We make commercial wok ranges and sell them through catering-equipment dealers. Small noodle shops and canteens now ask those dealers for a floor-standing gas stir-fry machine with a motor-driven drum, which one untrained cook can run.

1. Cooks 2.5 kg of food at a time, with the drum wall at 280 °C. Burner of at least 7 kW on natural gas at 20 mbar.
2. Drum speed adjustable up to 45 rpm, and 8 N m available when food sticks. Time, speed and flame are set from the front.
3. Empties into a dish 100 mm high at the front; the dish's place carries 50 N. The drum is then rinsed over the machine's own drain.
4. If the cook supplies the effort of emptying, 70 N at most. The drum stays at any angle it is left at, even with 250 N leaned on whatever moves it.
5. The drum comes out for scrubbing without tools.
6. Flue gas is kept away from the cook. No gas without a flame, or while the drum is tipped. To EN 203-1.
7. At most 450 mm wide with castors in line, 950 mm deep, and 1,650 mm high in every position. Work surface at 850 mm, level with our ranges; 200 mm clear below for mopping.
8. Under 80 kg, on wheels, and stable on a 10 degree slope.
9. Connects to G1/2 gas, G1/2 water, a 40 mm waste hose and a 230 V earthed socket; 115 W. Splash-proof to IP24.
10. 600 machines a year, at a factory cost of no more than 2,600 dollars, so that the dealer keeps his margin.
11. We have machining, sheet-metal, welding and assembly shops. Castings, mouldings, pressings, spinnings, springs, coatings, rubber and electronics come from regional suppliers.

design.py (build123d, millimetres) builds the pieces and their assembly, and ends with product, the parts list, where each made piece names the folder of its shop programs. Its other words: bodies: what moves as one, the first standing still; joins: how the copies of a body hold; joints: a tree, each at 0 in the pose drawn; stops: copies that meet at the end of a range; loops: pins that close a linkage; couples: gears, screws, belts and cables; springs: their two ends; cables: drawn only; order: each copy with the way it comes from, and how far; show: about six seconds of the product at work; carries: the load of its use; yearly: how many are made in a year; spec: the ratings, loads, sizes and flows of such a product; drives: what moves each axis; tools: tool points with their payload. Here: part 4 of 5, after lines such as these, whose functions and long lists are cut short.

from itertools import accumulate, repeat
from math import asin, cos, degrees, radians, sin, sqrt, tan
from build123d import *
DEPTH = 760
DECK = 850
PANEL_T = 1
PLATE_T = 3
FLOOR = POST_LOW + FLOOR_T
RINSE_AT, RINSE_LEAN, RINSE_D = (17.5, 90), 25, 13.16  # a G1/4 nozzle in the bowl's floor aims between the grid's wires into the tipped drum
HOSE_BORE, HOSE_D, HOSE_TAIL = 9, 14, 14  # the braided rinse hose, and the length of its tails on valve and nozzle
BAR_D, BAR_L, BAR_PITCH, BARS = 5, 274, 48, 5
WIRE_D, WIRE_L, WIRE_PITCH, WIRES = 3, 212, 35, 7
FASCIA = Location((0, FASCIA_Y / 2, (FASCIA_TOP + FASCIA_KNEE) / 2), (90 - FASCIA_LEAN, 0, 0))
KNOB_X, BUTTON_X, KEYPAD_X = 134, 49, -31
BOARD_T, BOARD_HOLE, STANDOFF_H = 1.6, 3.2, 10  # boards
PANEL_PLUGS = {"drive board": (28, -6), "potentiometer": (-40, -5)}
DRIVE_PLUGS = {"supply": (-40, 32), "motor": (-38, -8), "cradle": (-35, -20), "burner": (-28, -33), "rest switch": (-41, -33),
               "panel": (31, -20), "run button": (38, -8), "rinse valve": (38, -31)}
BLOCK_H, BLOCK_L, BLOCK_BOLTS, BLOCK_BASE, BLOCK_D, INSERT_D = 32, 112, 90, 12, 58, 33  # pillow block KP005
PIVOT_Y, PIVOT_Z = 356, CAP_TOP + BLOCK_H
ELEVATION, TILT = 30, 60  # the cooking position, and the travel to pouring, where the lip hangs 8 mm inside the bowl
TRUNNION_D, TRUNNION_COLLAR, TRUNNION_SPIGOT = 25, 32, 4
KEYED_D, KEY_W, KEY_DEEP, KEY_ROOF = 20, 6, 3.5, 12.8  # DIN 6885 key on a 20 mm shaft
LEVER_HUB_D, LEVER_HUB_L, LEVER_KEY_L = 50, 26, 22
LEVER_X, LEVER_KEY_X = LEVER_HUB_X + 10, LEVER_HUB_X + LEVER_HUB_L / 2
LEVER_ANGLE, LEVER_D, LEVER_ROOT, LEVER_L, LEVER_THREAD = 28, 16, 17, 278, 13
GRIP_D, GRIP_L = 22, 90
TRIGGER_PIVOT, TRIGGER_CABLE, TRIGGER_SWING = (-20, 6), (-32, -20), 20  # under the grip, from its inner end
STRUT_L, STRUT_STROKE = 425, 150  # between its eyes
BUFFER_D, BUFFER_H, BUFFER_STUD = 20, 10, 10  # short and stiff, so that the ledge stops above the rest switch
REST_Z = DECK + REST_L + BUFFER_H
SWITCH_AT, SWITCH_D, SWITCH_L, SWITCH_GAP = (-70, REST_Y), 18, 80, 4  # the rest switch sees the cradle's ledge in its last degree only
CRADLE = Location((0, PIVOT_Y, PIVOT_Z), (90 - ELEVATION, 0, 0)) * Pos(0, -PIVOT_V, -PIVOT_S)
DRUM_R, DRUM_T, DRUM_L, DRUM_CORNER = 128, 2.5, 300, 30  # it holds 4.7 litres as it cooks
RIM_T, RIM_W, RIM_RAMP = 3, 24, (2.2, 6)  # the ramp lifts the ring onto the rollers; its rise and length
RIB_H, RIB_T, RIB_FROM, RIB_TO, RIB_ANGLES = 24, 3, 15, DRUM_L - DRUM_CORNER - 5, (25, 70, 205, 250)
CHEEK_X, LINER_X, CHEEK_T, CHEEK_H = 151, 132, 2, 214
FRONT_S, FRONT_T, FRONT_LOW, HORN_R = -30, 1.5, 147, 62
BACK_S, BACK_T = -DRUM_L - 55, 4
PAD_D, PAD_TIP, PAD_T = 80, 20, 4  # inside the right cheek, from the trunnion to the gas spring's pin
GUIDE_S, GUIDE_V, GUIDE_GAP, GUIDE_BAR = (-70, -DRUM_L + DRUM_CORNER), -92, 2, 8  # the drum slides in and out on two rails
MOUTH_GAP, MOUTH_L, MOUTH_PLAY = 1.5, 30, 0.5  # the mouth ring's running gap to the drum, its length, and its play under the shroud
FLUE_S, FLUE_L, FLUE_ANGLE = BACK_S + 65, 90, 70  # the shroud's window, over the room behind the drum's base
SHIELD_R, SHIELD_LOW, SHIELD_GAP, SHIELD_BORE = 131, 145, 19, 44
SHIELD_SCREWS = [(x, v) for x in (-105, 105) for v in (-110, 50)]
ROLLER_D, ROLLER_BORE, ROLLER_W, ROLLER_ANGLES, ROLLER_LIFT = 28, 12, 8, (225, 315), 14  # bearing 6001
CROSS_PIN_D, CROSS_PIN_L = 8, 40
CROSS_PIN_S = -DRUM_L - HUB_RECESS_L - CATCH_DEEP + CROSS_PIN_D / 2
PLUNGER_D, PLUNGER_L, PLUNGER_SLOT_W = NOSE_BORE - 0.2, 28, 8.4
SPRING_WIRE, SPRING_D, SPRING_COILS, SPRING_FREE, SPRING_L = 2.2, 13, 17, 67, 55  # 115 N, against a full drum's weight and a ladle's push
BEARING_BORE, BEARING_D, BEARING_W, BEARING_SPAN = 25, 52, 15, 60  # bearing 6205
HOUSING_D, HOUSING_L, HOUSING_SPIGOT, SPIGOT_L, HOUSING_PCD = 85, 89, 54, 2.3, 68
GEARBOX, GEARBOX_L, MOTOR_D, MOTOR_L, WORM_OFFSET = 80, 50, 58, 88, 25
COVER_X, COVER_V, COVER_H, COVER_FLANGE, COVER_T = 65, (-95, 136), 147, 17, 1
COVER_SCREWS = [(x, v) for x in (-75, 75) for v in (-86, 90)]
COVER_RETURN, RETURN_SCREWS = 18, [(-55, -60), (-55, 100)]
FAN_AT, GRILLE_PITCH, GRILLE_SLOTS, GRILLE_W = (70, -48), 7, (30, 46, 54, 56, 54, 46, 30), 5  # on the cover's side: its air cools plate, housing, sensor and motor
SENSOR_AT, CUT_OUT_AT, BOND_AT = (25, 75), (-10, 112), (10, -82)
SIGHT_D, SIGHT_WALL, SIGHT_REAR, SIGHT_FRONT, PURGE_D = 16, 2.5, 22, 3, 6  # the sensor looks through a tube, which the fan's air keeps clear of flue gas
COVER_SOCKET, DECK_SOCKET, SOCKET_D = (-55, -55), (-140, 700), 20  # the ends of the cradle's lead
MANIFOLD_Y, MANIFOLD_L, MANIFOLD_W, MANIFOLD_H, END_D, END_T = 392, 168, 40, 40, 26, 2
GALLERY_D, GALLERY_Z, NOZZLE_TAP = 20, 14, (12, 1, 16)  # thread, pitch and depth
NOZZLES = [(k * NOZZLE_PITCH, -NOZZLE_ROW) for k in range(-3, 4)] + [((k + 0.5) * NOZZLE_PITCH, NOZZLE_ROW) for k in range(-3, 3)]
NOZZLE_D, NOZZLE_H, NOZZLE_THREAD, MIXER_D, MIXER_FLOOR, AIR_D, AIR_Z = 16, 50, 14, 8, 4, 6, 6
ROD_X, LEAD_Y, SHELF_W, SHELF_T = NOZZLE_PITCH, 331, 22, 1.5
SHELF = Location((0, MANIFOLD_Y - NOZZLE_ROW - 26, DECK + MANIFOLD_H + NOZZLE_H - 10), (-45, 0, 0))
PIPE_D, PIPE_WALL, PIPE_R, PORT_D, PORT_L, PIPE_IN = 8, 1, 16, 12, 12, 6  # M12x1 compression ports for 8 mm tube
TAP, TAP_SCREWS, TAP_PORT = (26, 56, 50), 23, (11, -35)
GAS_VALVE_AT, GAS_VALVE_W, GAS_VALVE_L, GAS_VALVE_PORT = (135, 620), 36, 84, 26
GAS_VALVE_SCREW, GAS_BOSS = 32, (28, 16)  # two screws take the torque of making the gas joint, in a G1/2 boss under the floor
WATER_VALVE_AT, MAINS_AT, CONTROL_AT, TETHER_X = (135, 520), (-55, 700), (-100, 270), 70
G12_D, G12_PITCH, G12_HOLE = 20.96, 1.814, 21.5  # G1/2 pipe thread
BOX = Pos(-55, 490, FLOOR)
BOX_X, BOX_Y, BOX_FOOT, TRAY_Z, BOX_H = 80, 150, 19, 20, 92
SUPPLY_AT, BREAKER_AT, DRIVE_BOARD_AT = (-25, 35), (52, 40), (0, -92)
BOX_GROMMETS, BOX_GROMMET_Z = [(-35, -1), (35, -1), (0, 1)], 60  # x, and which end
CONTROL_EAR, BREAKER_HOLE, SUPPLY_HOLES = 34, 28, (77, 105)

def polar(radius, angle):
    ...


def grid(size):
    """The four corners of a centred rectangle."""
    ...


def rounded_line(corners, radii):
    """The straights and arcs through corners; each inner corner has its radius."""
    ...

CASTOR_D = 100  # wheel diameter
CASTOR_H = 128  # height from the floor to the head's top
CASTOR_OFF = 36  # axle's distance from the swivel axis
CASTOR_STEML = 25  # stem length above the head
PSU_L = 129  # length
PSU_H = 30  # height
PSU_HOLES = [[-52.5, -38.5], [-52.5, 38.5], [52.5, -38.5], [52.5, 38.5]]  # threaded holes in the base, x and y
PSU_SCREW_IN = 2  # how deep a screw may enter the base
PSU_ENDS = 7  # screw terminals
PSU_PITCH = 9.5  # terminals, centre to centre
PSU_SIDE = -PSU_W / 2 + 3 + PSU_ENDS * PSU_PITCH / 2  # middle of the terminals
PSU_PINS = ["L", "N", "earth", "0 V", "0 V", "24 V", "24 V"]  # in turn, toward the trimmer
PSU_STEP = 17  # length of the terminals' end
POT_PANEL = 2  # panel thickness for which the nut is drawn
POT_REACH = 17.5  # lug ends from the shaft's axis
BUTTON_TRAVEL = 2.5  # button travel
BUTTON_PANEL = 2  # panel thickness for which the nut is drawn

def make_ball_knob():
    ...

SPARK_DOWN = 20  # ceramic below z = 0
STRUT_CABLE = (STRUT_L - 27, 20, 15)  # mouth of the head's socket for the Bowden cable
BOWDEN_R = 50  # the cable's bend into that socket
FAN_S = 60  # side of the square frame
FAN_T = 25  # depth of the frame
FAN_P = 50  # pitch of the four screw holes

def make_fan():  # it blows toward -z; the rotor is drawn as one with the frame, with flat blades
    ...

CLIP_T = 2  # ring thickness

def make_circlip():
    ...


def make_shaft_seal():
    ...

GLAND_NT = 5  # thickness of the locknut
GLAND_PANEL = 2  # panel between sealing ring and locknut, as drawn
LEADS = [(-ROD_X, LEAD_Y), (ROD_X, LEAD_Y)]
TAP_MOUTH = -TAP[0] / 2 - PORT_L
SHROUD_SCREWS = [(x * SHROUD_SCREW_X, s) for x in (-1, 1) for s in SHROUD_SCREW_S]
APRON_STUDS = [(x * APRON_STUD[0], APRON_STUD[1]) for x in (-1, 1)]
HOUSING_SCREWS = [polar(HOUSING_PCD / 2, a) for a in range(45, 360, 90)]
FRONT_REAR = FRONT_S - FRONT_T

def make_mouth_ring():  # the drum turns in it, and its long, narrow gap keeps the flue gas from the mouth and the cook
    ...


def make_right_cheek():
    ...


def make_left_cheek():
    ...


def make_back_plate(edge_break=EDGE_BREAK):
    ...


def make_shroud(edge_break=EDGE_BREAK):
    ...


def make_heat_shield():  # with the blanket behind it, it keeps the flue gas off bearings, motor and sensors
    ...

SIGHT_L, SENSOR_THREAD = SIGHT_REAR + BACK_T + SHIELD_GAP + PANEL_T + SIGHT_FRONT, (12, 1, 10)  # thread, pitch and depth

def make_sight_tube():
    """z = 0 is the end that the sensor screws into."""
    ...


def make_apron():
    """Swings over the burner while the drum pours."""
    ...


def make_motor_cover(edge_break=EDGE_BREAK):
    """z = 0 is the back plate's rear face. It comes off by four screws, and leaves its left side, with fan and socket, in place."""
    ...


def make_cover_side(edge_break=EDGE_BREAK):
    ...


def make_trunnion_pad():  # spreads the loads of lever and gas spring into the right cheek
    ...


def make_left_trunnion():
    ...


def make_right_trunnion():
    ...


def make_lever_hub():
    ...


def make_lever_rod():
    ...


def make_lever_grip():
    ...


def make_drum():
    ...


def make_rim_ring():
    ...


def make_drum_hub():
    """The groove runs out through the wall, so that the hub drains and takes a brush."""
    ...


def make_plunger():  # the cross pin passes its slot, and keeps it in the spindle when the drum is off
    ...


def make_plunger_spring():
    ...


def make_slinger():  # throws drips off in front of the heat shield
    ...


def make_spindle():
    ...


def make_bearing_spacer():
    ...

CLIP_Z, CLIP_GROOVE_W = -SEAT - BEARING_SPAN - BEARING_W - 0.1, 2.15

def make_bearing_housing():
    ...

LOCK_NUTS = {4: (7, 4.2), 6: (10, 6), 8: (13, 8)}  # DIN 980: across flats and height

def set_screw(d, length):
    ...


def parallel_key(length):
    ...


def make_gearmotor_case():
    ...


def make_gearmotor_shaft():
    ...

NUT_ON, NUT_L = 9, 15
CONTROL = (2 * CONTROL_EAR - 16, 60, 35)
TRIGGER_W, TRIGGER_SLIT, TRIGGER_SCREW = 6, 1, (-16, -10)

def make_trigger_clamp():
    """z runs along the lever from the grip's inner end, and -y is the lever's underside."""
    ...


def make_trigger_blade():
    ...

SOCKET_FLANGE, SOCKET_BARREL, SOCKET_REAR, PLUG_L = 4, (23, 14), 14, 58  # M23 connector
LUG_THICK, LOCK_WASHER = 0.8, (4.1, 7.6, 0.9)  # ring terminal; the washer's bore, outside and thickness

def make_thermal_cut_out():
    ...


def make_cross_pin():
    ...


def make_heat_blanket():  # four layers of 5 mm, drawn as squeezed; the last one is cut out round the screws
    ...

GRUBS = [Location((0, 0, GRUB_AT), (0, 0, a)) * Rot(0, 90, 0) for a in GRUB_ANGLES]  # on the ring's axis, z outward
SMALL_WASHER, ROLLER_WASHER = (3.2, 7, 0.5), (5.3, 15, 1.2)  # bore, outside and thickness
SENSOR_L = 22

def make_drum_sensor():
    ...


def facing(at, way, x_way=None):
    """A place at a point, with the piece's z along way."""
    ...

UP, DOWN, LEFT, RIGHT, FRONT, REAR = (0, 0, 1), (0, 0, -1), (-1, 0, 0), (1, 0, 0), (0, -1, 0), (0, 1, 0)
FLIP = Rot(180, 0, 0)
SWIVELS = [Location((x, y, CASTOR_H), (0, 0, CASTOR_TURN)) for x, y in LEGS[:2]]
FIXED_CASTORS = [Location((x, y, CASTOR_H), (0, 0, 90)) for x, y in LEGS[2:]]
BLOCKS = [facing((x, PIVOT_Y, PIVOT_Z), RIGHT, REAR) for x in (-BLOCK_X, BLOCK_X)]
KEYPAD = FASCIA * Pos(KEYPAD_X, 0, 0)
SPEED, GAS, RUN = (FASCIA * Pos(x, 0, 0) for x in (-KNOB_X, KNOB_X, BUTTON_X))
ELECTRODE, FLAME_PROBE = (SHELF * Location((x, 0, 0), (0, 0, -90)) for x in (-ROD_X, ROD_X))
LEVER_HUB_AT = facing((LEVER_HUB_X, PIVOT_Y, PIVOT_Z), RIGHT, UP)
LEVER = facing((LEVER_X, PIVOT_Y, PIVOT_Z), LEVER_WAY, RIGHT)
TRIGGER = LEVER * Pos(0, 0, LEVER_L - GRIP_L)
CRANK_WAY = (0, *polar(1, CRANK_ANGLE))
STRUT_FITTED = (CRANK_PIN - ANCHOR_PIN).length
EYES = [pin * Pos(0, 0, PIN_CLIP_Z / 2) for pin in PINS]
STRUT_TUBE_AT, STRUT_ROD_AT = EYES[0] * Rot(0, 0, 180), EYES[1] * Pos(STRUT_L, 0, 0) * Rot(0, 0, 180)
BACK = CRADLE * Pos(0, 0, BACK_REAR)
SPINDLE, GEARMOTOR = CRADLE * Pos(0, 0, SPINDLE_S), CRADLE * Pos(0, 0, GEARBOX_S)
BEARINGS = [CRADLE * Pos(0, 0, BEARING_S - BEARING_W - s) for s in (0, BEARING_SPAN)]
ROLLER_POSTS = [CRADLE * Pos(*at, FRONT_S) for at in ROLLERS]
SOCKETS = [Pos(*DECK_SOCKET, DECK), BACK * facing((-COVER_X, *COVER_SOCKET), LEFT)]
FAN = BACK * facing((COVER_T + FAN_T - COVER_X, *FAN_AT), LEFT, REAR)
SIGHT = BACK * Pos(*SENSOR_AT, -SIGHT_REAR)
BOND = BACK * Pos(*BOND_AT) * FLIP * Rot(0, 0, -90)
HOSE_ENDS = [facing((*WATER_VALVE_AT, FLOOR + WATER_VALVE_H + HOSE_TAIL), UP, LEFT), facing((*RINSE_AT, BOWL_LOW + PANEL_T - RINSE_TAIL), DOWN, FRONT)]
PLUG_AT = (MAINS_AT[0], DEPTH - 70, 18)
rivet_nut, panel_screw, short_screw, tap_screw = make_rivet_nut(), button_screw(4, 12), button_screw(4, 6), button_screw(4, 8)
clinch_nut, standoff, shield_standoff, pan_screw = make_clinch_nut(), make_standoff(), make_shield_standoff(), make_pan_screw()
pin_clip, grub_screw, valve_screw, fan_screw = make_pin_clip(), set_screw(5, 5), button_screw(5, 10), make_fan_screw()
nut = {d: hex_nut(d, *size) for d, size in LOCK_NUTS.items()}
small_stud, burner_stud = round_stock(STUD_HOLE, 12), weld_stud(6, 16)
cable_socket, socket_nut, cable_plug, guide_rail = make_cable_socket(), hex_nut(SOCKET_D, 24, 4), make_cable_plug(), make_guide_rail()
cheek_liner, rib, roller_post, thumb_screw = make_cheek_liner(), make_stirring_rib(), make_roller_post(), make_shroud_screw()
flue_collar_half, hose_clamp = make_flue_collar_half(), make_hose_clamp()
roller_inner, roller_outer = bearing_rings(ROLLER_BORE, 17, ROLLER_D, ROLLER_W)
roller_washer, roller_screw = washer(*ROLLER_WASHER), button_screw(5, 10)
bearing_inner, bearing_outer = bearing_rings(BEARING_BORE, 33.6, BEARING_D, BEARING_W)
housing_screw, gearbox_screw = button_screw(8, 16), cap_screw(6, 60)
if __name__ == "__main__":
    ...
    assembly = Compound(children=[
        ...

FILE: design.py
        CRADLE * Pos(0, 0, FRONT_S - MOUTH_L) * make_mouth_ring(),  # Mouth ring-1
        CRADLE * make_left_cheek(),  # Left cheek-1
        CRADLE * make_right_cheek(),  # Right cheek-1
        *[CRADLE * Pos(x, 0, 0) * cheek_liner for x in (-LINER_X - PANEL_T, LINER_X)],  # Cheek liner
        CRADLE * make_back_plate(),  # Back plate-1
        *[CRADLE * facing((x * LINER_X, GUIDE_V - PLATE_T / 2, sum(GUIDE_S) / 2), (0, -x, 0), UP) * guide_rail for x in (-1, 1)],  # Guide rail
        facing((-CHEEK_X, PIVOT_Y, PIVOT_Z), LEFT, UP) * make_left_trunnion(),  # Left trunnion-1
        facing((CHEEK_X, PIVOT_Y, PIVOT_Z), RIGHT, UP) * make_right_trunnion(),  # Right trunnion-1
        facing((CHEEK_X - CHEEK_T - PAD_T, PIVOT_Y, PIVOT_Z), RIGHT, CRANK_WAY) * make_trunnion_pad(),  # Trunnion pad-1
        CRADLE * Pos(0, 0, BACK_S) * make_heat_blanket(),  # Heat blanket-1
        CRADLE * Pos(0, 0, BACK_S + SHIELD_GAP) * make_heat_shield(),  # Heat shield-1
        *[CRADLE * Pos(*at, BACK_S + SHIELD_GAP + PANEL_T) * FLIP * shield_standoff for at in SHIELD_SCREWS],  # Shield standoff
        *[BACK * Pos(*at) * FLIP * panel_screw for at in SHIELD_SCREWS],  # Shield screw
        CRADLE * make_shroud(),  # Shroud-1
        *[CRADLE * Location((0, 0, FLUE_S), (0, a, 0)) * flue_collar_half for a in (180, 0)],  # Flue collar half
        *[CRADLE * facing((x, PANEL_T, s), REAR) * thumb_screw for x, s in SHROUD_SCREWS],  # Shroud screw
        CRADLE * make_apron(),  # Apron-1
        *[CRADLE * Pos(*at, FRONT_S) * FLIP * small_stud for at in APRON_STUDS],  # Apron stud
        *[CRADLE * Pos(*at, FRONT_REAR - PANEL_T) * FLIP * nut[4] for at in APRON_STUDS],  # Apron nut
        *[place * roller_post for place in ROLLER_POSTS],  # Roller post
        *[place * Pos(0, 0, -FRONT_T) * FLIP * nut[8] for place in ROLLER_POSTS],  # Roller nut
        *[place * Pos(0, 0, ROLLER_LIFT) * roller_inner for place in ROLLER_POSTS],  # Roller inner ring
        *[place * Pos(0, 0, ROLLER_LIFT) * roller_outer for place in ROLLER_POSTS],  # Roller outer ring
        *[place * Pos(0, 0, ROLLER_LIFT + ROLLER_W) * roller_washer for place in ROLLER_POSTS],  # Roller washer
        *[place * Pos(0, 0, ROLLER_LIFT + ROLLER_W + ROLLER_WASHER[2]) * roller_screw for place in ROLLER_POSTS],  # Roller screw
        BACK * make_bearing_housing(),  # Bearing housing-1
        *[CRADLE * Pos(*at, BACK_S) * housing_screw for at in HOUSING_SCREWS],  # Housing screw
        *[place * bearing_inner for place in BEARINGS],  # Bearing inner ring
        *[place * bearing_outer for place in BEARINGS],  # Bearing outer ring
        BEARINGS[1] * Pos(0, 0, BEARING_W) * make_bearing_spacer(),  # Bearing spacer-1
        BACK * Pos(0, 0, CLIP_Z - CLIP_T) * make_circlip(),  # Circlip-1
        BACK * Pos(0, 0, SPIGOT_L) * FLIP * make_shaft_seal(),  # Shaft seal-1
        SPINDLE * make_spindle(),  # Spindle-1
        CRADLE * Pos(0, 0, -DRUM_L - PLUNGER_L - SPRING_L) * make_plunger_spring(),  # Plunger spring-1
        CRADLE * Pos(0, 0, -DRUM_L) * make_plunger(),  # Plunger-1
        CRADLE * facing((-CROSS_PIN_L / 2, 0, CROSS_PIN_S), RIGHT) * make_cross_pin(),  # Cross pin-1
        SPINDLE * make_slinger(),  # Slinger-1
        GEARMOTOR * make_gearmotor_case(),  # Gearmotor case-1
        GEARMOTOR * make_gearmotor_shaft(),  # Gearmotor shaft-1
        *[GEARMOTOR * Pos(*at, -GEARBOX_L) * FLIP * gearbox_screw for at in HOUSING_SCREWS],  # Gearbox screw
        BACK * make_motor_cover(),  # Motor cover-1
        BACK * make_cover_side(),  # Cover side-1
        *[BACK * Pos(*at, -COVER_T) * FLIP * pan_screw for at in COVER_SCREWS],  # Cover screw
        *[BACK * Pos(*at, -COVER_H) * FLIP * pan_screw for at in RETURN_SCREWS],  # Cover screw
        FAN * make_fan(),  # Fan-1
        *[FAN * Pos(*at, FAN_T + COVER_T) * fan_screw for at in grid((FAN_P, FAN_P))],  # Fan screw
        SIGHT * make_sight_tube(),  # Sight tube-1
        SIGHT * make_drum_sensor(),  # Drum sensor-1
        BACK * Pos(*CUT_OUT_AT) * FLIP * make_thermal_cut_out(),  # Thermal cut-out-1
        BOND * Pos(0, 0, LUG_THICK + LOCK_WASHER[2]) * short_screw,  # Earth screw-1
        CRADLE * make_drum(),  # Drum-1
        CRADLE * Pos(0, 0, -RIM_W) * make_rim_ring(),  # Rim ring-1
        *[CRADLE * Location(polar(DRUM_R - DRUM_T - 0.01, a), a) * rib for a in RIB_ANGLES],  # Stirring rib
        CRADLE * Pos(0, 0, -DRUM_L) * make_drum_hub(),  # Drum hub-1
        LEVER_HUB_AT * make_lever_hub(),  # Lever hub-1
        LEVER_HUB_AT * Pos(0, 0, LEVER_HUB_L / 2) * parallel_key(LEVER_KEY_L),  # Lever key-1
        Pos(LEVER_KEY_X, PIVOT_Y, PIVOT_Z + KEYED_D / 2 - KEY_DEEP + KEY_W + 12) * set_screw(6, 12),  # Lever screw-1
        LEVER * make_lever_rod(),  # Lever rod-1
        TRIGGER * make_trigger_clamp(),  # Trigger clamp-1
        TRIGGER * make_trigger_blade(),  # Trigger blade-1
        TRIGGER * facing((TRIGGER_W, *TRIGGER_SCREW), RIGHT) * panel_screw,  # Trigger screw-1
        TRIGGER * make_lever_grip(),  # Lever grip-1
        LEVER * Pos(0, 0, LEVER_L) * make_ball_knob(),  # Ball knob-1
    ])


# ======== The product ========
def made(folder, material="stainless steel 304", finish="stainless steel", **more):
    return {"folder": folder, "material": material, "finish": finish, **more}


def unit(name, material, finish, grams, *threads, **more):
    return {"bought": name, "material": material, "finish": finish, "grams": grams, **({"threads": list(threads)} if threads else {}), **more}


def standard(name, finish="stainless steel"):
    return {"bought": name, "finish": finish}


def male(d, pitch, start, end):
    """A thread between two points, or between two heights on the z axis."""
    start, end = (list(p) if isinstance(p, tuple) else [0, 0, p] for p in (start, end))
    return {"male": True, "d": d, "pitch": pitch, "from": start, "to": end}


def female(d, pitch, start, end):
    return {**male(d, pitch, start, end), "male": False}


def copies(name, *numbers):
    """copies("Leg", 4) is all four; copies("Leg", 2, 3) is the second to the third."""
    return [f"{name}-{k}" for k in range(numbers[0] if len(numbers) > 1 else 1, numbers[-1] + 1)]


def one(*names):
    return [f"{name}-1" for name in names]


def joined(how, these, those):
    """Pairs two lists; a single name goes with all of the other list."""
    these, those = (repeat(n) if isinstance(n, str) else n for n in (these, those))
    return [[a, b, how] for a, b in zip(these, those)]


def xyz(v, scale=1):
    return [round(c * scale, 4) for c in v]


def put(names, way=UP, travel=300):
    return {"put": [names] if isinstance(names, str) else names, "from": xyz(way), "travel": travel}


def bring(names, *moves):
    """moves: (way, length), from the piece's place outward."""
    return {"put": [names] if isinstance(names, str) else names, "path": [xyz(way, length) for way, length in moves]}


def hinge(name, on, place, way=UP, **more):
    return {"name": name, "type": "hinge", "on": on, "moves": name, "at": xyz(place.position), "axis": xyz(turned(place, way)), **more}


def turned(place, way):
    return (place * Pos(*way)).position - place.position


def laid(d, corners, place=Pos(), body="frame"):
    """A cable's points and directions along corners, bent at three diameters."""
    edges = rounded_line([(place * Pos(*c)).position for c in corners], [3.1 * d] * len(corners))
    return [[body, xyz(e @ 0), xyz(e % 0)] for e in edges] + [[body, xyz(edges[-1] @ 1), xyz(edges[-1] % 1)]]


def cable(d, finish, corners, place=Pos(), body="frame"):
    return {"d": d, "finish": finish, "through": laid(d, corners, place, body)}


def spot(place, *at):
    return tuple((place * Pos(*at)).position)


OUT, CRADLE_UP, NORMAL, SLOPE = turned(CRADLE, UP), turned(CRADLE, REAR), turned(FASCIA, UP), turned(FASCIA, REAR)
IN, BEHIND, ROD_WAY = -OUT, -NORMAL, turned(SHELF, UP)
TO_REAR = (REAR, 800)
SS, ZINC = ("stainless steel 304", "stainless steel"), ("zinc steel", "zinc steel")
SEASONED = "blackened steel"  # with oil burnt in, as a wok
CASTOR = "swivel castor, stem or bolt hole 100 x 32, M12 x 25, 80 kg"
FIXED = "fixed castor, bolt hole 100 x 32, with bolt M12 x 25, wheel brake, 80 kg"
BRAKED = "swivel castor, stem or bolt hole 100 x 32, M12 x 25, brake, 80 kg"
POTENTIOMETER = "rotary potentiometer 16 mm, 10k linear, D shaft 20, M7"
RUN_BUTTON = "panel push button 19 mm, latching, flush, 5 A"
GAS_TAP = "angle gas tap M12x1, spindle 8, with low-flame stop, 8 kW"
POWER_SUPPLY = "enclosed power supply 24 V 108 W, 4.5 A, 129 x 97 x 30"
GLAND = "cable gland M16 x 1.5, cable 4.5 to 10 mm, nylon, IP68"
SPARK = "spark electrode M8x1, ceramic 5 x 35"
FLAME_ROD = "ionisation flame rod M8x1, ceramic 5 x 35, push-on terminal, with nut"
BUFFER = "silicone rubber buffer 20 x 10, 55 Shore A, one stud M6 x 10"
PILLOW_BLOCK = "stainless pillow block ball bearing KP005, shaft 25, 32 high, bolts 90 apart"
GAS_SPRING = "lockable gas spring 10/22, stroke 150, length 425, 160 N, rigid lock 2000 N, end damping, seals for 120 C, Bowden release head"
TRIGGER_UNIT = "Bowden release lever for a lockable gas spring, sprung, clamps on a 16 mm bar"
ROLLER = "stainless high-temperature ball bearing 6001, shielded, graphite cage, 350 C"
REST_SWITCH = "inductive proximity switch M18x1, 8 mm, PNP, closes on metal, 24 V 0.2 A, IP69K, 120 C, with nuts"
SOCKET = "keyed 12-pole panel socket M23, 8 A, earth first, IP67, with nut M20x1.5"
RINSE_NOZZLE = "bulkhead jet nozzle G1/4, angled 25 degrees, 4 l/min, hose tail, with seal and nut"
MOTOR = "DC worm gear motor 24 V 60 W, 40:1, 45 rpm, 8 N m, keyed shaft 15, Hall tachometer 5 V, IP54"
FORKS, FRONT_CASTORS, REAR_CASTORS = one("Braked castor fork", "Castor fork"), ("front left", "front right"), ("rear left", "rear right")
AXLE_Z = CASTOR_D / 2 - CASTOR_H
LEAD_TOP = SHELF.position.Z - (SHELF.position.Y - LEAD_Y)  # where the rods' leads turn down
POSTS = ["Left post-1", "Right post-1", "Right post-2", "Left post-2"]
CHEEKS = ["Left cheek-1", "Right cheek-1"]
BOX_FRONT = BOX.position.Y - BOX_Y
SUPPLY_PLUG_X, SUPPLY_PLUG_Y, _ = Vector(DRIVE_BOARD_AT) + Vector(DRIVE_PLUGS["supply"])
TERMINAL_X = {pin: SUPPLY_AT[0] - PSU_SIDE - (PSU_PINS.index(pin) + 0.5 - PSU_ENDS / 2) * PSU_PITCH for pin in PSU_PINS}  # the power supply's screws, in the box
TERMINAL_Y, TERMINAL_Z = SUPPLY_AT[1] + (PSU_L - PSU_STEP) / 2, TRAY_Z + PSU_H - 11.7
LEAD_Z, BOARD_TOP = FLOOR + BOX_GROMMET_Z, TRAY_Z + STANDOFF_H - PANEL_T + BOARD_T
SOCKET_END = (SOCKET_REAR - COVER_X, *COVER_SOCKET)  # inside the motor cover
PLUG_END = SOCKET_FLANGE + PLUG_L
LOOP = (-170, DEPTH - 5, PIVOT_Z + 30)  # the rear top corner of the cradle lead's arch


def from_plug(name, z=0):
    """A lead rises from its plug on the drive board to the grommets' height."""
    x, y, _ = Vector(DRIVE_BOARD_AT) + Vector(DRIVE_PLUGS[name])
    return [spot(BOX, x, y, BOARD_TOP), spot(BOX, x, y, BOX_GROMMET_Z + z)]


def to_supply(pin, z):
    """A core comes down from height z before the power supply's terminal cover, and ends at its screw."""
    return [(TERMINAL_X[pin], TERMINAL_Y + y, height) for y, height in ((15, z), (15, TERMINAL_Z), (3, TERMINAL_Z))]


CABLES = [
    # Mains cord, and its cores to breaker, earth stud and power supply; the cord is 2 m long, and drawn short
    cable(7, "black rubber", [(PLUG_AT[0], PLUG_AT[1] - 40, 18), (PLUG_AT[0], 590, 18), (PLUG_AT[0], 590, 120), (*MAINS_AT, 190), (*MAINS_AT, LEAD_Z), (MAINS_AT[0], 625, LEAD_Z)]),
    cable(2.5, "brown plastic", [(0, 135, 60), (0, 112, 60), (44, 112, 60), (44, 80, 60)], BOX),
    cable(2.5, "blue plastic", [(0, 135, 60), (0, 124, 62), (60, 124, 62), (60, 80, 60)], BOX),
    cable(2.5, "#9ab820 plastic", [(0, 135, 60), (0, 120, 50), (0, 120, 22.5), (36, 120, 22.5)], BOX),
    cable(2.5, "brown plastic", [(44, 0, 60), (44, -14, 60), (TERMINAL_X["L"], -14, 60), *to_supply("L", 60)], BOX),
    cable(2.5, "blue plastic", [(60, 0, 60), (60, -22, 64), (TERMINAL_X["N"], -22, 64), *to_supply("N", 64)], BOX),
    # Earth from the bonding stud to power supply and cabinet; the third is the earth core of the cradle's cable, which leaves the sheath at the board
    cable(2.5, "#9ab820 plastic", [(36, 136, 23), (TERMINAL_X["earth"], 140, TERMINAL_Z), to_supply("earth", TERMINAL_Z)[-1]], BOX),
    cable(2.5, "#9ab820 plastic", [(36, 136, 23.5), (20, 136, 24), (5.3, 128, 60), (5.3, 182, 60), (20, 182, 2.5), (39, 182, 2.5)], BOX),
    cable(2.5, "#9ab820 plastic", [*[spot(BOX, *at) for at in ((36, 136, 23), (28.5, 128, 24), (28.5, -36, 24), (20, -40, 55))], *from_plug("cradle", -5)[::-1]]),
    # 24 V to the drive board
    *[cable(2.5, colour, [*to_supply(pin, z)[::-1], (SUPPLY_PLUG_X + x, SUPPLY_PLUG_Y, z), (SUPPLY_PLUG_X + x, SUPPLY_PLUG_Y, BOARD_TOP)], BOX)
      for pin, x, z, colour in (("24 V", 2, 62, "red plastic"), ("0 V", -2, 57, "black plastic"))],
    # Twelve cores to the socket in the deck
    cable(8, "black rubber", [*from_plug("cradle", 2.5), (-90, BOX_FRONT - 35, LEAD_Z + 2.5), (-90, BOX_FRONT - 35, 450), (*DECK_SOCKET, 620), (*DECK_SOCKET, DECK - SOCKET_REAR)]),
    # The cradle's lead, silicone for 180 C and plugged at both ends, stands in a free arch behind the back plate: 480 mm long, of which pouring takes 400
    {"d": 8, "finish": "black rubber", "through": [
        *laid(8, [(*DECK_SOCKET, DECK + PLUG_END), (*DECK_SOCKET, DECK + 110), (*LOOP[:2], LOOP[2] - 80), LOOP, (LOOP[0], LOOP[1] - 45, LOOP[2])]),
        ["cradle", xyz(spot(SOCKETS[1], 0, 0, PLUG_END)), list(RIGHT)]]},
    # From the cover's socket to motor with tachometer, drum sensor, cut-out, fan and earth screw
    cable(6, "black rubber", [SOCKET_END, (-20, -55, -55), (20, -55, -108), (51, -55, -108), (51, GEARBOX / 2 + 4, -108)], BACK, "cradle"),
    cable(3, "black rubber", [SOCKET_END, (53, -55, -55), (53, 45, -55), (*SENSOR_AT, -70), (*SENSOR_AT, -SIGHT_REAR - SENSOR_L)], BACK, "cradle"),
    cable(3, "white rubber", [SOCKET_END, (-30, -55, -55), (55, -55, -30), (55, CUT_OUT_AT[1], -8), (CUT_OUT_AT[0] + 8, CUT_OUT_AT[1], -8)], BACK, "cradle"),
    cable(3, "black rubber", [SOCKET_END, (-40, -55, -55), (-40, -34, -55), (-53, -18, -50), (-53, FAN_AT[0] - FAN_S / 2, -50)], BACK, "cradle"),
    cable(2.5, "#9ab820 plastic", [SOCKET_END, (-35, -55, -55), (BOND_AT[0], -52, -20), (BOND_AT[0], -54, -2.5), (BOND_AT[0], BOND_AT[1] + 16, -2.5)], BACK, "cradle"),

    # Bowden cable from the trigger to the gas spring's release head
    {"d": 5, "finish": "black plastic", "through": [*laid(5, [(0, *TRIGGER_CABLE), (0, TRIGGER_CABLE[0], GRIP_L - LEVER_L - 20)], TRIGGER, "cradle"),
                                                    ["spring rod", xyz(spot(STRUT_ROD_AT * Pos(-BOWDEN_R, BOWDEN_R), *STRUT_CABLE)), xyz(turned(STRUT_ROD_AT, RIGHT))],
                                                    ["spring rod", xyz(spot(STRUT_ROD_AT, *STRUT_CABLE)), xyz(turned(STRUT_ROD_AT, FRONT))]]},
    # From the drive board to panel board, motor, run button, rinse valve, burner control and rest switch
    cable(5, "grey plastic", [*from_plug("panel"), (-24, 290, LEAD_Z), (-50, 250, 480), (-45, 110, 640),
                              *[spot(KEYPAD, *PANEL_PLUGS["drive board"], z) for z in (-60, -STANDOFF_H - BOARD_T)]]),
    cable(1.8, "red plastic", [*from_plug("motor", -8), *from_plug("cradle", -8)[::-1]]),  # the motor's cores leave the sheath
    cable(4, "black rubber", [*from_plug("run button", 3), (-17, 290, LEAD_Z + 3), (40, 250, 480), (45, 100, 640), spot(RUN, 0, 0, -65), spot(RUN, 0, 0, -36)]),
    cable(4, "black rubber", [*from_plug("rinse valve", -3), (-17, 310, LEAD_Z - 3), (90, 310, LEAD_Z), (90, 440, LEAD_Z),
                              (WATER_VALVE_AT[0], 440, FLOOR + 22), (WATER_VALVE_AT[0], WATER_VALVE_AT[1] - 48, FLOOR + 22)]),
    cable(3, "black rubber", [*from_plug("burner", -3.5), (-87, BOX_FRONT + 6, LEAD_Z - 3.5), (-87, 320, LEAD_Z - 3.5), (-80, 320, FLOOR + 14),
                              (-80, CONTROL_AT[1] + CONTROL[1] / 2, FLOOR + 14)]),
    cable(3, "black rubber", [*from_plug("rest switch", -3.5), (-93, BOX_FRONT + 6, LEAD_Z - 3.5), (-93, 322, LEAD_Z - 3.5), (-115, 322, 450),
                              (*SWITCH_AT, 680), (*SWITCH_AT, REST_Z - SWITCH_GAP - SWITCH_L)]),
    # From the burner control to gas valve, spark electrode and flame rod, whose leads push on above the deck; then the potentiometer's lead
    cable(4, "black rubber", [(CONTROL_AT[0] + CONTROL[0] / 2, 250, FLOOR + 20), (20, 250, FLOOR + 20), (40, 250, LEAD_Z + 20), (100, 300, LEAD_Z + 20), (100, 555, LEAD_Z + 20),
                              (GAS_VALVE_AT[0], 555, LEAD_Z + 10), (GAS_VALVE_AT[0], GAS_VALVE_AT[1] - GAS_VALVE_L / 4 - 17, LEAD_Z + 10)]),
    *[cable(4, "white rubber", [(CONTROL_AT[0] + x, CONTROL_AT[1], FLOOR + CONTROL[2]), (CONTROL_AT[0] + x, CONTROL_AT[1], 420), (*at, 700), (*at, LEAD_TOP), spot(rod, 0, 0, -SPARK_DOWN - 1)])
      for x, at, rod in zip((-15, 15), LEADS, (ELECTRODE, FLAME_PROBE))],
    cable(3, "grey plastic", [(-KNOB_X, -POT_REACH, -5), (-KNOB_X, -30, -5), (-KNOB_X, -30, -35),
                              *[spot(Pos(KEYPAD_X, 0), *PANEL_PLUGS["potentiometer"], z) for z in (-35, -STANDOFF_H - BOARD_T)]], FASCIA),
    # The rinse hose
    cable(HOSE_D, "stainless steel", [tuple(HOSE_ENDS[0].position), (*WATER_VALVE_AT, 480), (110, RINSE_AT[1], 480), (*RINSE_AT, 560), tuple(HOSE_ENDS[1].position)]),
]

product = {
    "name": "Gas drum stir-fry machine",
    "yearly": 600,
    "pieces": {
        **{name: made(name.lower().replace(" ", "_")) for name in (
            "Side rail", "Cross rail", "Right post", "Left post", "Leg plate", "Leg", "Leg plug", "Floor panel", "Side panel", "Bearer", "Deck",
            "Basin", "Drain pipe", "Strainer", "Grid frame", "Grid bar", "Grid wire", "Front panel", "Rear panel", "Fascia", "Keypad bezel",
            "Control tray", "Control lid", "Upright shell", "Upright liner", "Upright sole", "Upright cap", "Rest post",
            "Manifold end", "Burner inlet", "Burner guard", "Electrode shelf", "Front plate", "Left cheek", "Right cheek", "Cheek liner", "Guide rail",
            "Back plate", "Left trunnion", "Right trunnion", "Shroud", "Apron", "Roller post", "Spindle", "Slinger", "Plunger spring", "Motor cover", "Cover side",
            "Trunnion pad", "Heat shield", "Sight tube", "Lever hub", "Lever rod", "Anchor lug", "Anchor pin", "Crank pin", "Mouth ring", "Flue collar half")},
        "Plunger": made("plunger", "brass C360", "brass"),
        "Jet": made("jet", "brass C360", "brass"),
        "Manifold": made("manifold", threads=[female(PORT_D, 1, (x, y, MANIFOLD_H), (x, y, MANIFOLD_H - NOZZLE_TAP[2])) for x, y in NOZZLES]),
        "Nozzle": made("nozzle", "brass C360", "#3a2c22 oxidised brass", threads=[male(PORT_D, 1, -2, -NOZZLE_THREAD)]),
        "Keypad overlay": made("keypad_overlay", "PET", "black plastic", flexible=True),
        "Keypad spacer": made("keypad_spacer", "PET", "black plastic"),
        "Display window": made("display_window", "acrylic", "clear"),
        "Warning label": made("warning_label", "PET", "#d8d02a plastic"),
        "Speed dial": made("speed_dial", "acrylic", "black plastic"),
        "Gas dial": made("gas_dial", "acrylic", "black plastic"),
        "Speed knob": made("speed_knob", "aluminium 6061-T6", "aluminium"),
        "Gas knob": made("gas_knob", "aluminium 6061-T6", "aluminium"),
        "Panel board": made("panel_board", "FR4", "green"),
        "Drive board": made("drive_board", "FR4", "green"),
        "Heat block": made("heat_block", "aluminium 6061-T6", "aluminium"),
        "Feed pipe": made("feed_pipe", "copper", "copper"),
        "Burner pipe": made("burner_pipe", "copper", "copper"),
        "Bearing housing": made("bearing_housing", "aluminium 6061-T6", "aluminium"),
        "Bearing spacer": made("bearing_spacer", "aluminium 6061-T6", "aluminium"),
        "Drum": made("drum", "steel DC01", SEASONED),
        "Rim ring": made("rim_ring", "mild steel S235", SEASONED),
        "Stirring rib": made("stirring_rib", "mild steel S235", SEASONED),
        "Drum hub": made("drum_hub", "mild steel S235", SEASONED),
        "Lever grip": made("lever_grip", "phenolic laminate", "black plastic"),
        **{f"{kind} {part}": unit(name, *data) for kind, name, fork in (("Castor", CASTOR, 150), ("Braked castor", BRAKED, 218)) for part, data in (
            ("head", (*ZINC, 82, male(12, 1.75, 0, CASTOR_STEML))), ("fork", (*ZINC, fork)), ("wheel", ("rubber", "black rubber", 230)))},
        "Fixed castor fork": unit(FIXED, *ZINC, 270, male(12, 1.75, 0, CASTOR_STEML)),
        "Fixed castor wheel": unit(FIXED, "rubber", "black rubber", 230),
        "Rivet nut": unit("blind rivet nut M4, flat head, sheet 0.5-3, stainless", *SS, 1.4, female(4, 0.7, -5.5, -10)),
        "Clinch nut": standard("CLINCH M4"),  # these, the studs and the standoffs in the hardened grade for stainless sheet
        "Shield standoff": standard("STANDOFF M4x20"),
        "Standoff": standard("STANDOFF M3x10"),
        **{name: standard("ISO7380 M4x12") for name in ("Panel screw", "Shield screw", "Trigger screw")},
        **{name: standard("ISO7380 M4x8") for name in ("Tap screw", "Guard screw")},
        **{name: standard("ISO7380 M4x6") for name in ("Box screw", "Control screw", "Earth screw")},
        **{name: standard("STUD M4x12") for name in ("Earth stud", "Apron stud")},
        "Cover screw": standard("ISO7045 M4x5"),
        "Small screw": standard("ISO7045 M3x6"),
        "Supply screw": standard("ISO7045 M3x3"),
        "Supply washer": standard("ISO7089 M3"),
        "Deck bolt": standard("ISO4017 M8x16"),
        "Block screw": standard("ISO4762 M8x25"),
        "Gearbox screw": standard("ISO4762 M6x60"),
        "Housing screw": standard("ISO7380 M8x16"),
        "Cross pin": unit("coiled spring pin ISO 8750 8 x 40, stainless", "stainless spring steel 301", "stainless steel", 9),
        **{name: standard("ISO7380 M5x10") for name in ("Roller screw", "Valve screw")},
        "Grub screw": standard("ISO4026 M5x5"),
        "Speed knob screw": standard("ISO4026 M4x20"),
        "Gas knob screw": standard("ISO4026 M4x12"),
        "Lever screw": standard("ISO4026 M6x12"),
        **{name: unit(f"all-metal lock nut DIN 980 M{d}, stainless", *SS, grams, female(d, pitch, 0, LOCK_NUTS[d][1]))
           for name, d, pitch, grams in (("Earth nut", 4, 0.7, 1), ("Apron nut", 4, 0.7, 1), ("Burner nut", 6, 1, 2.8), ("Roller nut", 8, 1.25, 6))},
        "Pin clip": standard("DIN6799 6"),
        "Roller inner ring": unit(ROLLER, "stainless steel 420", "stainless steel", 7),
        "Roller outer ring": unit(ROLLER, "stainless steel 420", "dark steel", 15),
        "Bearing inner ring": standard("BEARING 6205", "steel"),  # both bearings are sealed, with C4 play and grease for 200 C
        "Bearing outer ring": standard("BEARING 6205", "steel"),
        "Roller washer": unit("large washer ISO 7093 M5, stainless", *SS, 1.4),
        "Shroud screw": unit("knurled thumb screw M4 x 5, head 12, stainless", "stainless steel 304", "dark steel", 5, male(4, 0.7, 0, -5)),
        "Earth washer": unit("spring lock washer DIN 127 B4, stainless", *SS, 0.2),
        "Fan screw": unit("self-tapping fan screw 4.8 x 8, stainless", *SS, 1.5, male(4.8, -1.6, -1, -8)),
        "Burner stud": unit("weld stud M6 x 16, ISO 13918 PT, stainless", *SS, 3.5, male(6, 1, 1, 16)),
        "Lever key": unit("parallel key DIN6885 A 6 x 6 x 22, stainless", *SS, 5.9),
        "Circlip": unit("bore circlip DIN 472 52 x 2, groove 55 x 2.15", "spring steel", "blackened spring steel", 8.8),
        "Heat blanket": unit("aerogel insulating blanket 20 mm, 650 C, water-repellent, cut to shape", "silica aerogel and glass fibre", "light grey", 230),
        "Shaft seal": unit("rotary shaft seal 25 x 40 x 7, type A, fkm", "rubber FKM", "black rubber", 12),
        # The tether ring takes the wall's restraint cable, so that the gas hose is never pulled
        **{name: unit("welded round ring 5 x 28, stainless", *SS, 16) for name in ("Utensil ring", "Tether ring")},
        "Ball knob": unit("ball knob DIN 319 C32, M8, red", "phenolic plastic", "#d8323c plastic", 22.5, female(8, 1.25, 0, 14.5)),
        "Buffer plate": unit(BUFFER, *SS, 7, male(6, 1, 0, -BUFFER_STUD)),
        "Buffer pad": unit(BUFFER, "silicone", "black rubber", 3),
        "Pillow block housing": unit(PILLOW_BLOCK, *SS, 250),
        "Pillow block inner ring": unit(PILLOW_BLOCK, "stainless steel 420", "stainless steel", 60,
                                        *[female(5, 0.8, spot(grub, 0, 0, INSERT_D / 2), spot(grub, 0, 0, TRUNNION_D / 2)) for grub in GRUBS]),
        "Gas spring tube": unit(GAS_SPRING, "mild steel S235", "black paint", 207),
        "Gas spring rod": unit(GAS_SPRING, "steel C35", "chrome", 240),
        "Trigger clamp": unit(TRIGGER_UNIT, "aluminium", "black paint", 40, female(4, 0.7, (-TRIGGER_SLIT / 2, *TRIGGER_SCREW), (-TRIGGER_W, *TRIGGER_SCREW))),
        "Trigger blade": unit(TRIGGER_UNIT, *SS, 25),
        "Gearmotor case": unit(MOTOR, "aluminium and steel", "grey paint", 1600),
        "Gearmotor shaft": unit(MOTOR, "steel C45", "steel", 290),
        "Drum sensor": unit("infrared temperature sensor M12x1, 0 to 400 C, head for 120 C, 5 V, 0 to 5 V out", *SS, 40, male(*SENSOR_THREAD[:2], 0, 6)),
        "Thermal cut-out": unit("bimetal thermal cut-out 110 C, opens when hot, 10 A, M4 stud", "ceramic", "white ceramic", 8, male(4, 0.7, 0, -4)),
        "Fan": unit("axial fan 60 x 60 x 25, 24 V 2 W, 38 m3/h, IP55", "pbt, glass-filled", "black plastic", 64),
        "Rest switch": unit(REST_SWITCH, *SS, 70, male(SWITCH_D, 1, 0, -SWITCH_L)),
        "Rest switch nut": unit(REST_SWITCH, *SS, 7, female(SWITCH_D, 1, 0, 4)),
        "Cable socket": unit(SOCKET, "nickel brass", "nickel", 45, male(SOCKET_D, 1.5, 0, -SOCKET_REAR), male(SOCKET_BARREL[0], 1, SOCKET_FLANGE, SOCKET_FLANGE + SOCKET_BARREL[1])),
        "Socket nut": unit(SOCKET, "nickel brass", "nickel", 6, female(SOCKET_D, 1.5, 0, 4)),
        "Cable plug": unit("keyed 12-pole cable plug M23, 8 A, with cord grip, IP67", "nickel brass", "nickel", 80, female(SOCKET_BARREL[0], 1, 1, SOCKET_BARREL[1])),
        "Potentiometer body": unit(POTENTIOMETER, *ZINC, 6.5, male(7, 0.75, 1, 7)),
        "Potentiometer shaft": unit(POTENTIOMETER, "aluminium", "aluminium", 1.6),
        "Potentiometer nut": unit(POTENTIOMETER, "nickel brass", "nickel", 0.8, female(7, 0.75, POT_PANEL, POT_PANEL + 2.5)),
        "Run button body": unit(RUN_BUTTON, *SS, 21.6, male(19, 1, 0, -16)),
        "Run button cap": unit(RUN_BUTTON, *SS, 3.6),
        "Run button nut": unit(RUN_BUTTON, "nickel brass", "nickel", 4.2, female(19, 1, -BUTTON_PANEL, -BUTTON_PANEL - 3)),
        "Gas tap body": unit(GAS_TAP, "aluminium", "aluminium", 170,
                             *[male(PORT_D, 1, (TAP_MOUTH, y * TAP_PORT[0], TAP_PORT[1]), (TAP_MOUTH + PORT_L, y * TAP_PORT[0], TAP_PORT[1])) for y in (-1, 1)],
                             *[female(4, 0.7, (0, y, 0), (0, y, -8)) for y in (-TAP_SCREWS, TAP_SCREWS)]),
        "Gas tap spindle": unit(GAS_TAP, "brass", "brass", 15),
        "Gas valve": unit("double gas solenoid shut-off valve EN 161 class A, 24 V 12 W, closed at rest, G1/2 in, M12x1 out", "aluminium", "aluminium", 620,
                          female(G12_D, G12_PITCH, -GAS_BOSS[1], 0), *[female(5, 0.8, (0, y, 0), (0, y, 12)) for y in (-GAS_VALVE_SCREW, GAS_VALVE_SCREW)],
                          male(PORT_D, 1, (-GAS_VALVE_W / 2 - PORT_L, 0, GAS_VALVE_PORT), (-GAS_VALVE_W / 2, 0, GAS_VALVE_PORT))),
        "Water valve": unit("bulkhead water solenoid valve G1/2, 24 V 6 W, closed at rest, with backflow preventer, hose tail, 10 bar", "brass", "nickel", 210, male(G12_D, G12_PITCH, 0, -28)),
        "Valve locknut": unit("locknut G1/2", "brass", "brass", 14, female(G12_D, G12_PITCH, 0, 6)),
        "Compression nut": unit("compression nut M12x1 with olive for 8 mm tube", "brass", "brass", 10, female(PORT_D, 1, -NUT_ON, 0)),
        "Rinse nozzle": unit(RINSE_NOZZLE, *SS, 40, male(RINSE_D, 1.337, 0, -16)),
        "Rinse nozzle nut": unit(RINSE_NOZZLE, *SS, 7, female(RINSE_D, 1.337, 0, 5)),
        "Hose clamp": unit("stepless ear clamp 13.2 to 15.7, band 7 x 0.6, stainless", *SS, 2),
        "Burner control": unit("automatic burner control EN 298, 24 V 4 W, 12 kV spark, ionisation sensing, valve output, lock-out after 5 s, earthed by its ears", "pbt", "black plastic", 120),
        "Electrode ceramic": unit(SPARK, "alumina ceramic", "white glazed ceramic", 2.3),
        "Electrode wire": unit(SPARK, "heat-resisting steel FeCrAl", "stainless steel", 1.5),
        "Electrode bush": unit(SPARK, *ZINC, 5.7, male(8, 1, 0, -10)),
        "Electrode nut": unit(SPARK, *ZINC, 1.7, female(8, 1, -1.5, -4.5)),
        "Flame rod": unit(FLAME_ROD, "heat-resisting steel FeCrAl and alumina", "stainless steel", 10, male(8, 1, 0, -10)),
        "Flame rod nut": unit(FLAME_ROD, *ZINC, 1.7, female(8, 1, -1.5, -4.5)),
        "Power supply": unit(POWER_SUPPLY, "aluminium", "aluminium", 340, *[female(3, 0.5, (x, y, 0), (x, y, PSU_SCREW_IN)) for x, y in PSU_HOLES]),
        "Supply terminal cover": unit(POWER_SUPPLY, "pc", "clear", 2),
        "Thermal pad": unit("thermal pad 35 x 30 x 1.5, soft gap filler, 3 W/m K, insulating, self-adhesive", "silicone", "light grey", 4.5),
        "Breaker": unit("two-pole circuit breaker 230 V C6 A, base mounting", "pa6", "light grey plastic", 200,
                        *[female(3, 0.5, (0, y, 0), (0, y, 7)) for y in (-BREAKER_HOLE, BREAKER_HOLE)]),
        "Earth terminal": unit("crimp ring terminal M4, 1 to 2.5 mm2", "copper", "tin", 1),
        "Mains plug": unit("earthed mains plug CEE 7/7, 250 V 16 A", "pvc", "black plastic", 45),
        "Gland body": unit(GLAND, "pa6", "light grey", 3.3, male(16, 1.5, 1, -7)),
        "Gland seal": unit(GLAND, "rubber", "black", 1),
        "Gland dome nut": unit(GLAND, "pa6", "light grey", 2.1),
        "Gland locknut": unit(GLAND, "pa6", "light grey", 1.3, female(16, 1.5, -GLAND_PANEL, -GLAND_PANEL - GLAND_NT)),
        "Box grommet": unit("rubber grommet for a 20 mm hole, 20 x 15, 1 mm panel", "rubber", "black rubber", 1.6, flexible=True),
        "Deck grommet": unit("silicone grommet for a 9 mm hole, 9 x 4, 4 mm panel", "silicone", "black rubber", 0.5, flexible=True),
    },
    "bodies": {
        "frame": ["Deck-1"],
        "cradle": [
            *one("Front plate", "Mouth ring", "Back plate", "Left trunnion", "Right trunnion", "Shroud", "Apron", "Bearing housing", "Bearing spacer", "Circlip", "Shaft seal",
                 "Gearmotor case", "Motor cover", "Cover side", "Fan", "Sight tube", "Drum sensor", "Thermal cut-out", "Earth screw", "Trunnion pad", "Heat shield", "Heat blanket",
                 "Lever hub", "Lever key", "Lever screw", "Crank pin", "Pin clip", "Lever rod", "Lever grip", "Ball knob", "Trigger clamp", "Trigger screw"),
            *CHEEKS, *copies("Clinch nut", 9, 14), *copies("Cover screw", 6), "Earth terminal-4", "Earth washer-4", "Cable socket-2", "Socket nut-2", "Cable plug-2",
            *[c for name in ("Cheek liner", "Guide rail", "Apron stud", "Apron nut", "Roller post", "Roller nut", "Roller inner ring", "Roller washer", "Roller screw",
                             "Bearing outer ring", "Pillow block inner ring", "Flue collar half") for c in copies(name, 2)],
            *[c for name in ("Shroud screw", "Housing screw", "Gearbox screw", "Shield standoff", "Shield screw", "Fan screw", "Grub screw") for c in copies(name, 4)]],
        "drum": [*one("Drum", "Rim ring", "Drum hub", "Spindle", "Cross pin", "Plunger", "Plunger spring", "Slinger", "Gearmotor shaft"),
                 *copies("Stirring rib", 4), *copies("Bearing inner ring", 2)],
        "trigger": ["Trigger blade-1"],
        "left roller": ["Roller outer ring-1"],
        "right roller": ["Roller outer ring-2"],
        "spring tube": ["Gas spring tube-1"],
        "spring rod": ["Gas spring rod-1"],
        "speed knob": one("Speed knob", "Speed knob screw", "Potentiometer shaft"),
        "gas knob": one("Gas knob", "Gas knob screw", "Gas tap spindle"),
        "run button": ["Run button cap-1"],
        **{f"{name} swivel": [fork] for name, fork in zip(FRONT_CASTORS, FORKS)},
        **{f"{name} wheel": [fork.replace("fork", "wheel")] for name, fork in zip(FRONT_CASTORS + REAR_CASTORS, FORKS + copies("Fixed castor fork", 2))},
    },
    # Welds are TIG, stitched along sheet, but for the grid's crossings (resistance) and the burner's studs (capacitor discharge).
    # Basin, drain, anchor lug, manifold, flue collar, and the drum's ribs and ring are welded tight all round. Gas threads are sealed with paste, and uprights, rest posts,
    # manifold and guard are bedded on silicone for 300 C. Screws in cradle, uprights, legs and knobs have thread locker for 230 C.
    "joins": [
        *joined("weld", copies("Cross rail", 4), ["Side rail-1", "Side rail-1", "Side rail-3", "Side rail-3"]),
        *joined("weld", copies("Cross rail", 4), ["Side rail-2", "Side rail-2", "Side rail-4", "Side rail-4"]),
        *joined("weld", POSTS, 2 * copies("Side rail", 2)), *joined("weld", POSTS, 2 * copies("Side rail", 3, 4)),
        *joined("weld", copies("Leg plate", 4), 2 * copies("Side rail", 2)),
        *joined("weld", copies("Leg plate", 4), ["Cross rail-1", "Cross rail-1", "Cross rail-2", "Cross rail-2"]),
        *joined("weld", copies("Leg", 4), copies("Leg plate", 4)), *joined("weld", copies("Leg plug", 4), copies("Leg", 4)),
        *joined("weld", "Floor panel-1", copies("Side rail", 2)), *joined("weld", "Bearer-1", copies("Side rail", 3, 4)),
        *joined("weld", 2 * copies("Side panel", 2), POSTS), *joined("weld", "Deck-1", [*copies("Side panel", 2), "Basin-1"]),
        ["Drain pipe-1", "Basin-1", "weld"], ["Strainer-1", "Basin-1", "rests"], ["Grid frame-1", "Basin-1", "rests"],
        *joined("weld", "Grid frame-1", copies("Grid bar", BARS)),
        *[[wire, bar, "weld"] for wire in copies("Grid wire", WIRES) for bar in ("Grid bar-1", f"Grid bar-{BARS}")],
        *joined("crimp", copies("Rivet nut", 12), 3 * POSTS[:2] + 3 * [POSTS[2]] + 3 * [POSTS[3]]),
        *joined("press", copies("Clinch nut", 14), 6 * ["Floor panel-1"] + 2 * ["Bearer-1"] + 2 * CHEEKS[:1] + 2 * CHEEKS[1:] + 2 * ["Cover side-1"]),
        *joined("press", copies("Shield standoff", 4), "Heat shield-1"),
        *joined("press", copies("Standoff", 4), "Fascia-1"), *joined("press", copies("Standoff", 5, 8), "Control tray-1"), ["Thermal pad-1", "Heat block-1", "glue"],
        *joined("glue", one("Keypad bezel", "Keypad spacer"), "Fascia-1"), *joined("glue", one("Keypad overlay", "Display window"), "Keypad spacer-1"),
        *joined("press", copies("Earth stud", 3), 2 * ["Control tray-1"] + ["Floor panel-1"]), *joined("snap", copies("Box grommet", 3), "Control tray-1"),
        *joined("snap", copies("Deck grommet", 2), "Bearer-1"), ["Tether ring-1", "Cross rail-2", "weld"],
        *joined("crimp", copies("Compression nut", 4), 2 * ["Feed pipe-1"] + 2 * ["Burner pipe-1"]),  # it is the olive that bites
        *joined("crimp", copies("Hose clamp", 2), one("Water valve", "Rinse nozzle")),
        *[join for name in ("Upright liner", "Upright sole") for join in joined("weld", copies(name, 2), copies("Upright shell", 2))],
        *joined("weld", 2 * copies("Upright cap", 2), copies("Upright shell", 2) + copies("Upright liner", 2)),
        ["Utensil ring-1", "Upright shell-1", "weld"], *joined("weld", "Anchor lug-1", ["Side rail-4", "Deck-1", "Anchor pin-1"]),
        *joined("weld", "Crank pin-1", one("Right cheek", "Trunnion pad")), *joined("snap", copies("Pin clip", 2), one("Crank pin", "Anchor pin")),
        *joined("press", copies("Jet", len(NOZZLES)), copies("Nozzle", len(NOZZLES))),
        *joined("weld", "Manifold-1", [*copies("Manifold end", 2), "Burner inlet-1", *copies("Burner stud", 2)]),
        ["Electrode shelf-1", "Burner guard-1", "weld"], ["Warning label-1", "Burner guard-1", "glue"],
        *joined("weld", CHEEKS, one("Left trunnion", "Right trunnion")), *joined("weld", CHEEKS, copies("Cheek liner", 2)),
        *joined("weld", "Front plate-1", [*CHEEKS, *copies("Cheek liner", 2)]), *joined("press", copies("Apron stud", 2), "Front plate-1"),
        *joined("weld", "Back plate-1", [*CHEEKS, *copies("Cheek liner", 2), "Sight tube-1"]), *joined("weld", copies("Guide rail", 2), copies("Cheek liner", 2)),
        *joined("weld", "Trunnion pad-1", one("Right cheek", "Right trunnion")),
        ["Mouth ring-1", "Front plate-1", "weld"], [*copies("Flue collar half", 2), "weld"], *joined("weld", copies("Flue collar half", 2), "Shroud-1"),
        *joined("press", [*copies("Bearing inner ring", 2), "Slinger-1", "Cross pin-1"], "Spindle-1"),
        ["Shaft seal-1", "Bearing housing-1", "press"], ["Circlip-1", "Bearing housing-1", "snap"],
        *joined("weld", "Drum-1", ["Rim ring-1", "Drum hub-1", *copies("Stirring rib", 4)]),
        ["Lever rod-1", "Lever hub-1", "weld"], ["Lever grip-1", "Lever rod-1", "glue"], ["Trigger clamp-1", "Lever rod-1", "clamp"],
    ],
    "joints": [
        {**hinge("tilt", "frame", BLOCKS[1], range=[0, TILT], after={"trigger": TRIGGER_SWING}, holds_by=one("Gas spring tube", "Gas spring rod")), "moves": "cradle"},
        {**hinge("spin", "cradle", SPINDLE), "moves": "drum"},
        *[hinge(name, "cradle", place * Pos(0, 0, ROLLER_LIFT)) for name, place in zip(("left roller", "right roller"), ROLLER_POSTS)],
        hinge("trigger", "cradle", TRIGGER * Pos(0, *TRIGGER_PIVOT), LEFT, range=[0, TRIGGER_SWING]),
        hinge("spring tube", "cradle", EYES[0]),
        {**hinge("spring rod", "spring tube", EYES[1], LEFT, range=xyz((STRUT_L - STRUT_STROKE - STRUT_FITTED, STRUT_L - STRUT_FITTED)),
                 holds_by=one("Gas spring tube", "Gas spring rod")), "type": "slide"},
        hinge("speed knob", "frame", SPEED, DOWN, range=[-150, 150]),
        hinge("gas knob", "frame", GAS, range=[0, 160]),
        {**hinge("run button", "frame", RUN, DOWN, range=[0, BUTTON_TRAVEL]), "type": "slide"},
        *[hinge(f"{name} swivel", "frame", place) for name, place in zip(FRONT_CASTORS, SWIVELS)],
        *[hinge(f"{name} wheel", f"{name} swivel", place * Pos(CASTOR_OFF, 0, AXLE_Z), REAR) for name, place in zip(FRONT_CASTORS, SWIVELS)],
        *[hinge(f"{name} wheel", "frame", place * Pos(0, 0, AXLE_Z), REAR) for name, place in zip(REAR_CASTORS, FIXED_CASTORS)],
    ],
    "loops": [{"between": ["spring rod", "frame"], "at": xyz(EYES[1].position), "axis": list(RIGHT)}],
    "stops": [{"joint": "tilt", "at": 0, "between": ["Back plate-1", "Buffer pad-1"]}, {"joint": "tilt", "at": TILT, "between": one("Gas spring rod", "Gas spring tube")}],
    "springs": [{"copy": "Plunger spring-1", "from": ["drum", xyz(spot(CRADLE, 0, 0, -DRUM_L - PLUNGER_L - SPRING_L))], "to": ["drum", xyz(spot(CRADLE, 0, 0, -DRUM_L - PLUNGER_L))]}],
    "couples": [{"follows": name, "drive": "spin", "between": [ring, "Rim ring-1"], "friction": True} for name, ring in zip(("left roller", "right roller"), copies("Roller outer ring", 2))],
    "drives": [{"joint": "spin", "by": ["Gearmotor case-1", "Gearmotor shaft-1"], "rated": 8, "peak": 9, "speed": 270, "brake": False}],
    "tools": [{"on": "Drum-1", "at": xyz(spot(CRADLE, 0, -80, -230)), "payload_kg": 2.5}],
    # Rails
    #   230 V 0.5 A: plug, cord, gland, two-pole breaker, power supply. The cord's earth has its own stud; a second one bonds supply, cabinet and cradle.
    #   24 V 4.5 A: power supply to drive board J1, 5 A fuse; on to the rest switch (J8) and the fan (J6, 0.08 A), which runs on after a stop.
    #   24 V switched: stop relay K1, whose coil runs through the run button (J3) and the thermal cut-out (J6); either one cuts drum, gas and water.
    #   5 V 0.5 A: regulator on the drive board, for panel board (J7), potentiometer, tachometer and drum sensor.
    # No lead fits another socket of the drive board: J1 is JST VH, J2 NV, J3, J4, J6 and J7 XH of 2, 3, 7 and 11 poles, J5 and J8 PH of 2 and 3.
    # Loads and inputs
    #   Gearmotor, 3.2 A at 8 N m: bridge DRV8874 (0.2 ohm, 2 W), J2, the cradle's lead (twelve cores, 1 mm2 for motor and earth). The bridge limits it to 3.6 A.
    #     Its heat goes by vias, the thermal pad and the heat block into the tray.
    #   Burner control, 0.7 A with both gas solenoids: relay K2, J4. Only this control opens the gas: it sparks as it does so, watches the flame rod,
    #     and locks out after 5 s without a flame. So every restart, and every call for heat from the drum sensor, lights itself. The tap only sets the flame.
    #   K2's coil is fed by the rest switch and pulled down by the controller, so a tipped cradle has no gas, whatever the controller does.
    #   Tachometer and drum sensor: the cradle's lead, J6, and on to the controller, as are the rest switch and the burner control's flame signal.
    #     After 1 s without pulses, a lock-out or a stop, the controller drops K2 and the bridge, and sounds, until the cook starts it again.
    #   Rinse valve, 0.25 A: MOSFET, J5; only while its key is held and the cradle is tipped.
    "cables": CABLES,
    "order": [
        put(copies("Side rail", 2)), put(copies("Cross rail", 2)), put(copies("Leg plate", 4), DOWN), put(copies("Leg", 4), DOWN), put(copies("Leg plug", 4), DOWN), put("Tether ring-1", DOWN),
        put(POSTS), put("Floor panel-1", UP, 600), put(copies("Side rail", 3, 4)), put(copies("Cross rail", 3, 4)),
        {"group": "bearer", "steps": [put("Bearer-1"), put(copies("Clinch nut", 7, 8), DOWN, 60)]}, put("@bearer"), put("Earth stud-3", DOWN, 200),
        put("Side panel-1", LEFT), put("Side panel-2", RIGHT), bring("Deck-1", (FRONT, 45), (UP, 200)), put("Basin-1"), put("Drain pipe-1", DOWN, 650),
        {"group": "anchor", "steps": [put("Anchor lug-1"), put("Anchor pin-1", RIGHT)]}, put("@anchor"),
        put("Rinse nozzle-1"), bring("Rinse nozzle nut-1", (DOWN, 80), (FRONT, 300)),
        put(copies("Rivet nut", 6), FRONT, 80), put(copies("Rivet nut", 7, 12), REAR, 80), put(copies("Clinch nut", 6), DOWN, 200),
        *[put([fork.replace("fork", part) for part in ("head", "fork", "wheel")], DOWN, 60) for fork in FORKS],
        *[put([f"Fixed castor fork-{k}", f"Fixed castor wheel-{k}"], DOWN, 60) for k in (1, 2)],
        *[step for k, inward in ((1, RIGHT), (2, LEFT)) for step in (
            {"group": f"upright {k}", "steps": [put(f"Upright shell-{k}"), put(f"Upright sole-{k}", DOWN), put(f"Upright liner-{k}", inward), put(f"Upright cap-{k}"),
                                                *([put("Utensil ring-1", FRONT)] if k == 1 else [])]},
            put(f"@upright {k}"))],
        put(copies("Rest post", 2)), bring(copies("Deck bolt", 6), (DOWN, 80), TO_REAR),
        *[put([f"Buffer plate-{k}", f"Buffer pad-{k}"]) for k in (1, 2)], put(copies("Deck grommet", 2)),
        put(one("Rest switch", "Rest switch nut")), bring("Rest switch nut-2", (DOWN, 80), TO_REAR), put("Cable socket-1"), bring("Socket nut-1", (DOWN, 80), TO_REAR),
        bring(["Gland body-1", "Gland seal-1", "Gland dome nut-1"], (DOWN, 300)), bring("Gland locknut-1", (UP, 30), TO_REAR),
        bring("Burner control-1", (UP, 30), TO_REAR), bring(copies("Control screw", 2), (UP, 60), TO_REAR),
        {"group": "control box", "steps": [
            put("Control tray-1"), put(copies("Earth stud", 2), DOWN, 60), put(copies("Standoff", 5, 8), DOWN, 60), put(copies("Box grommet", 2), FRONT, 60), put("Box grommet-3", REAR, 60),
            put(["Power supply-1", "Supply terminal cover-1"]), put(copies("Supply washer", 4), DOWN, 60), put(copies("Supply screw", 4), DOWN, 60),
            put("Breaker-1"), put(copies("Small screw", 9, 10), DOWN, 60), put("Heat block-1"), put(copies("Small screw", 11, 12), DOWN, 60), put("Thermal pad-1"),
            put("Drive board-1"), put(copies("Small screw", 5, 8)), put(copies("Earth terminal", 2)), put(copies("Earth washer", 2)), put(copies("Earth nut", 2)), put("Control lid-1")]},
        bring("@control box", (UP, 40), TO_REAR), bring(copies("Box screw", 4), (UP, 130), TO_REAR),
        *[bring(f"Earth {name}-3", (UP, 40), TO_REAR) for name in ("terminal", "washer", "nut")],
        bring("Water valve-1", (UP, 50), TO_REAR), put("Valve locknut-1", DOWN, 60), bring("Hose clamp-1", (UP, 80), TO_REAR), bring("Hose clamp-2", (DOWN, 80), (FRONT, 300)),
        bring("Gas valve-1", (UP, 50), TO_REAR), put(copies("Valve screw", 2), DOWN, 60),
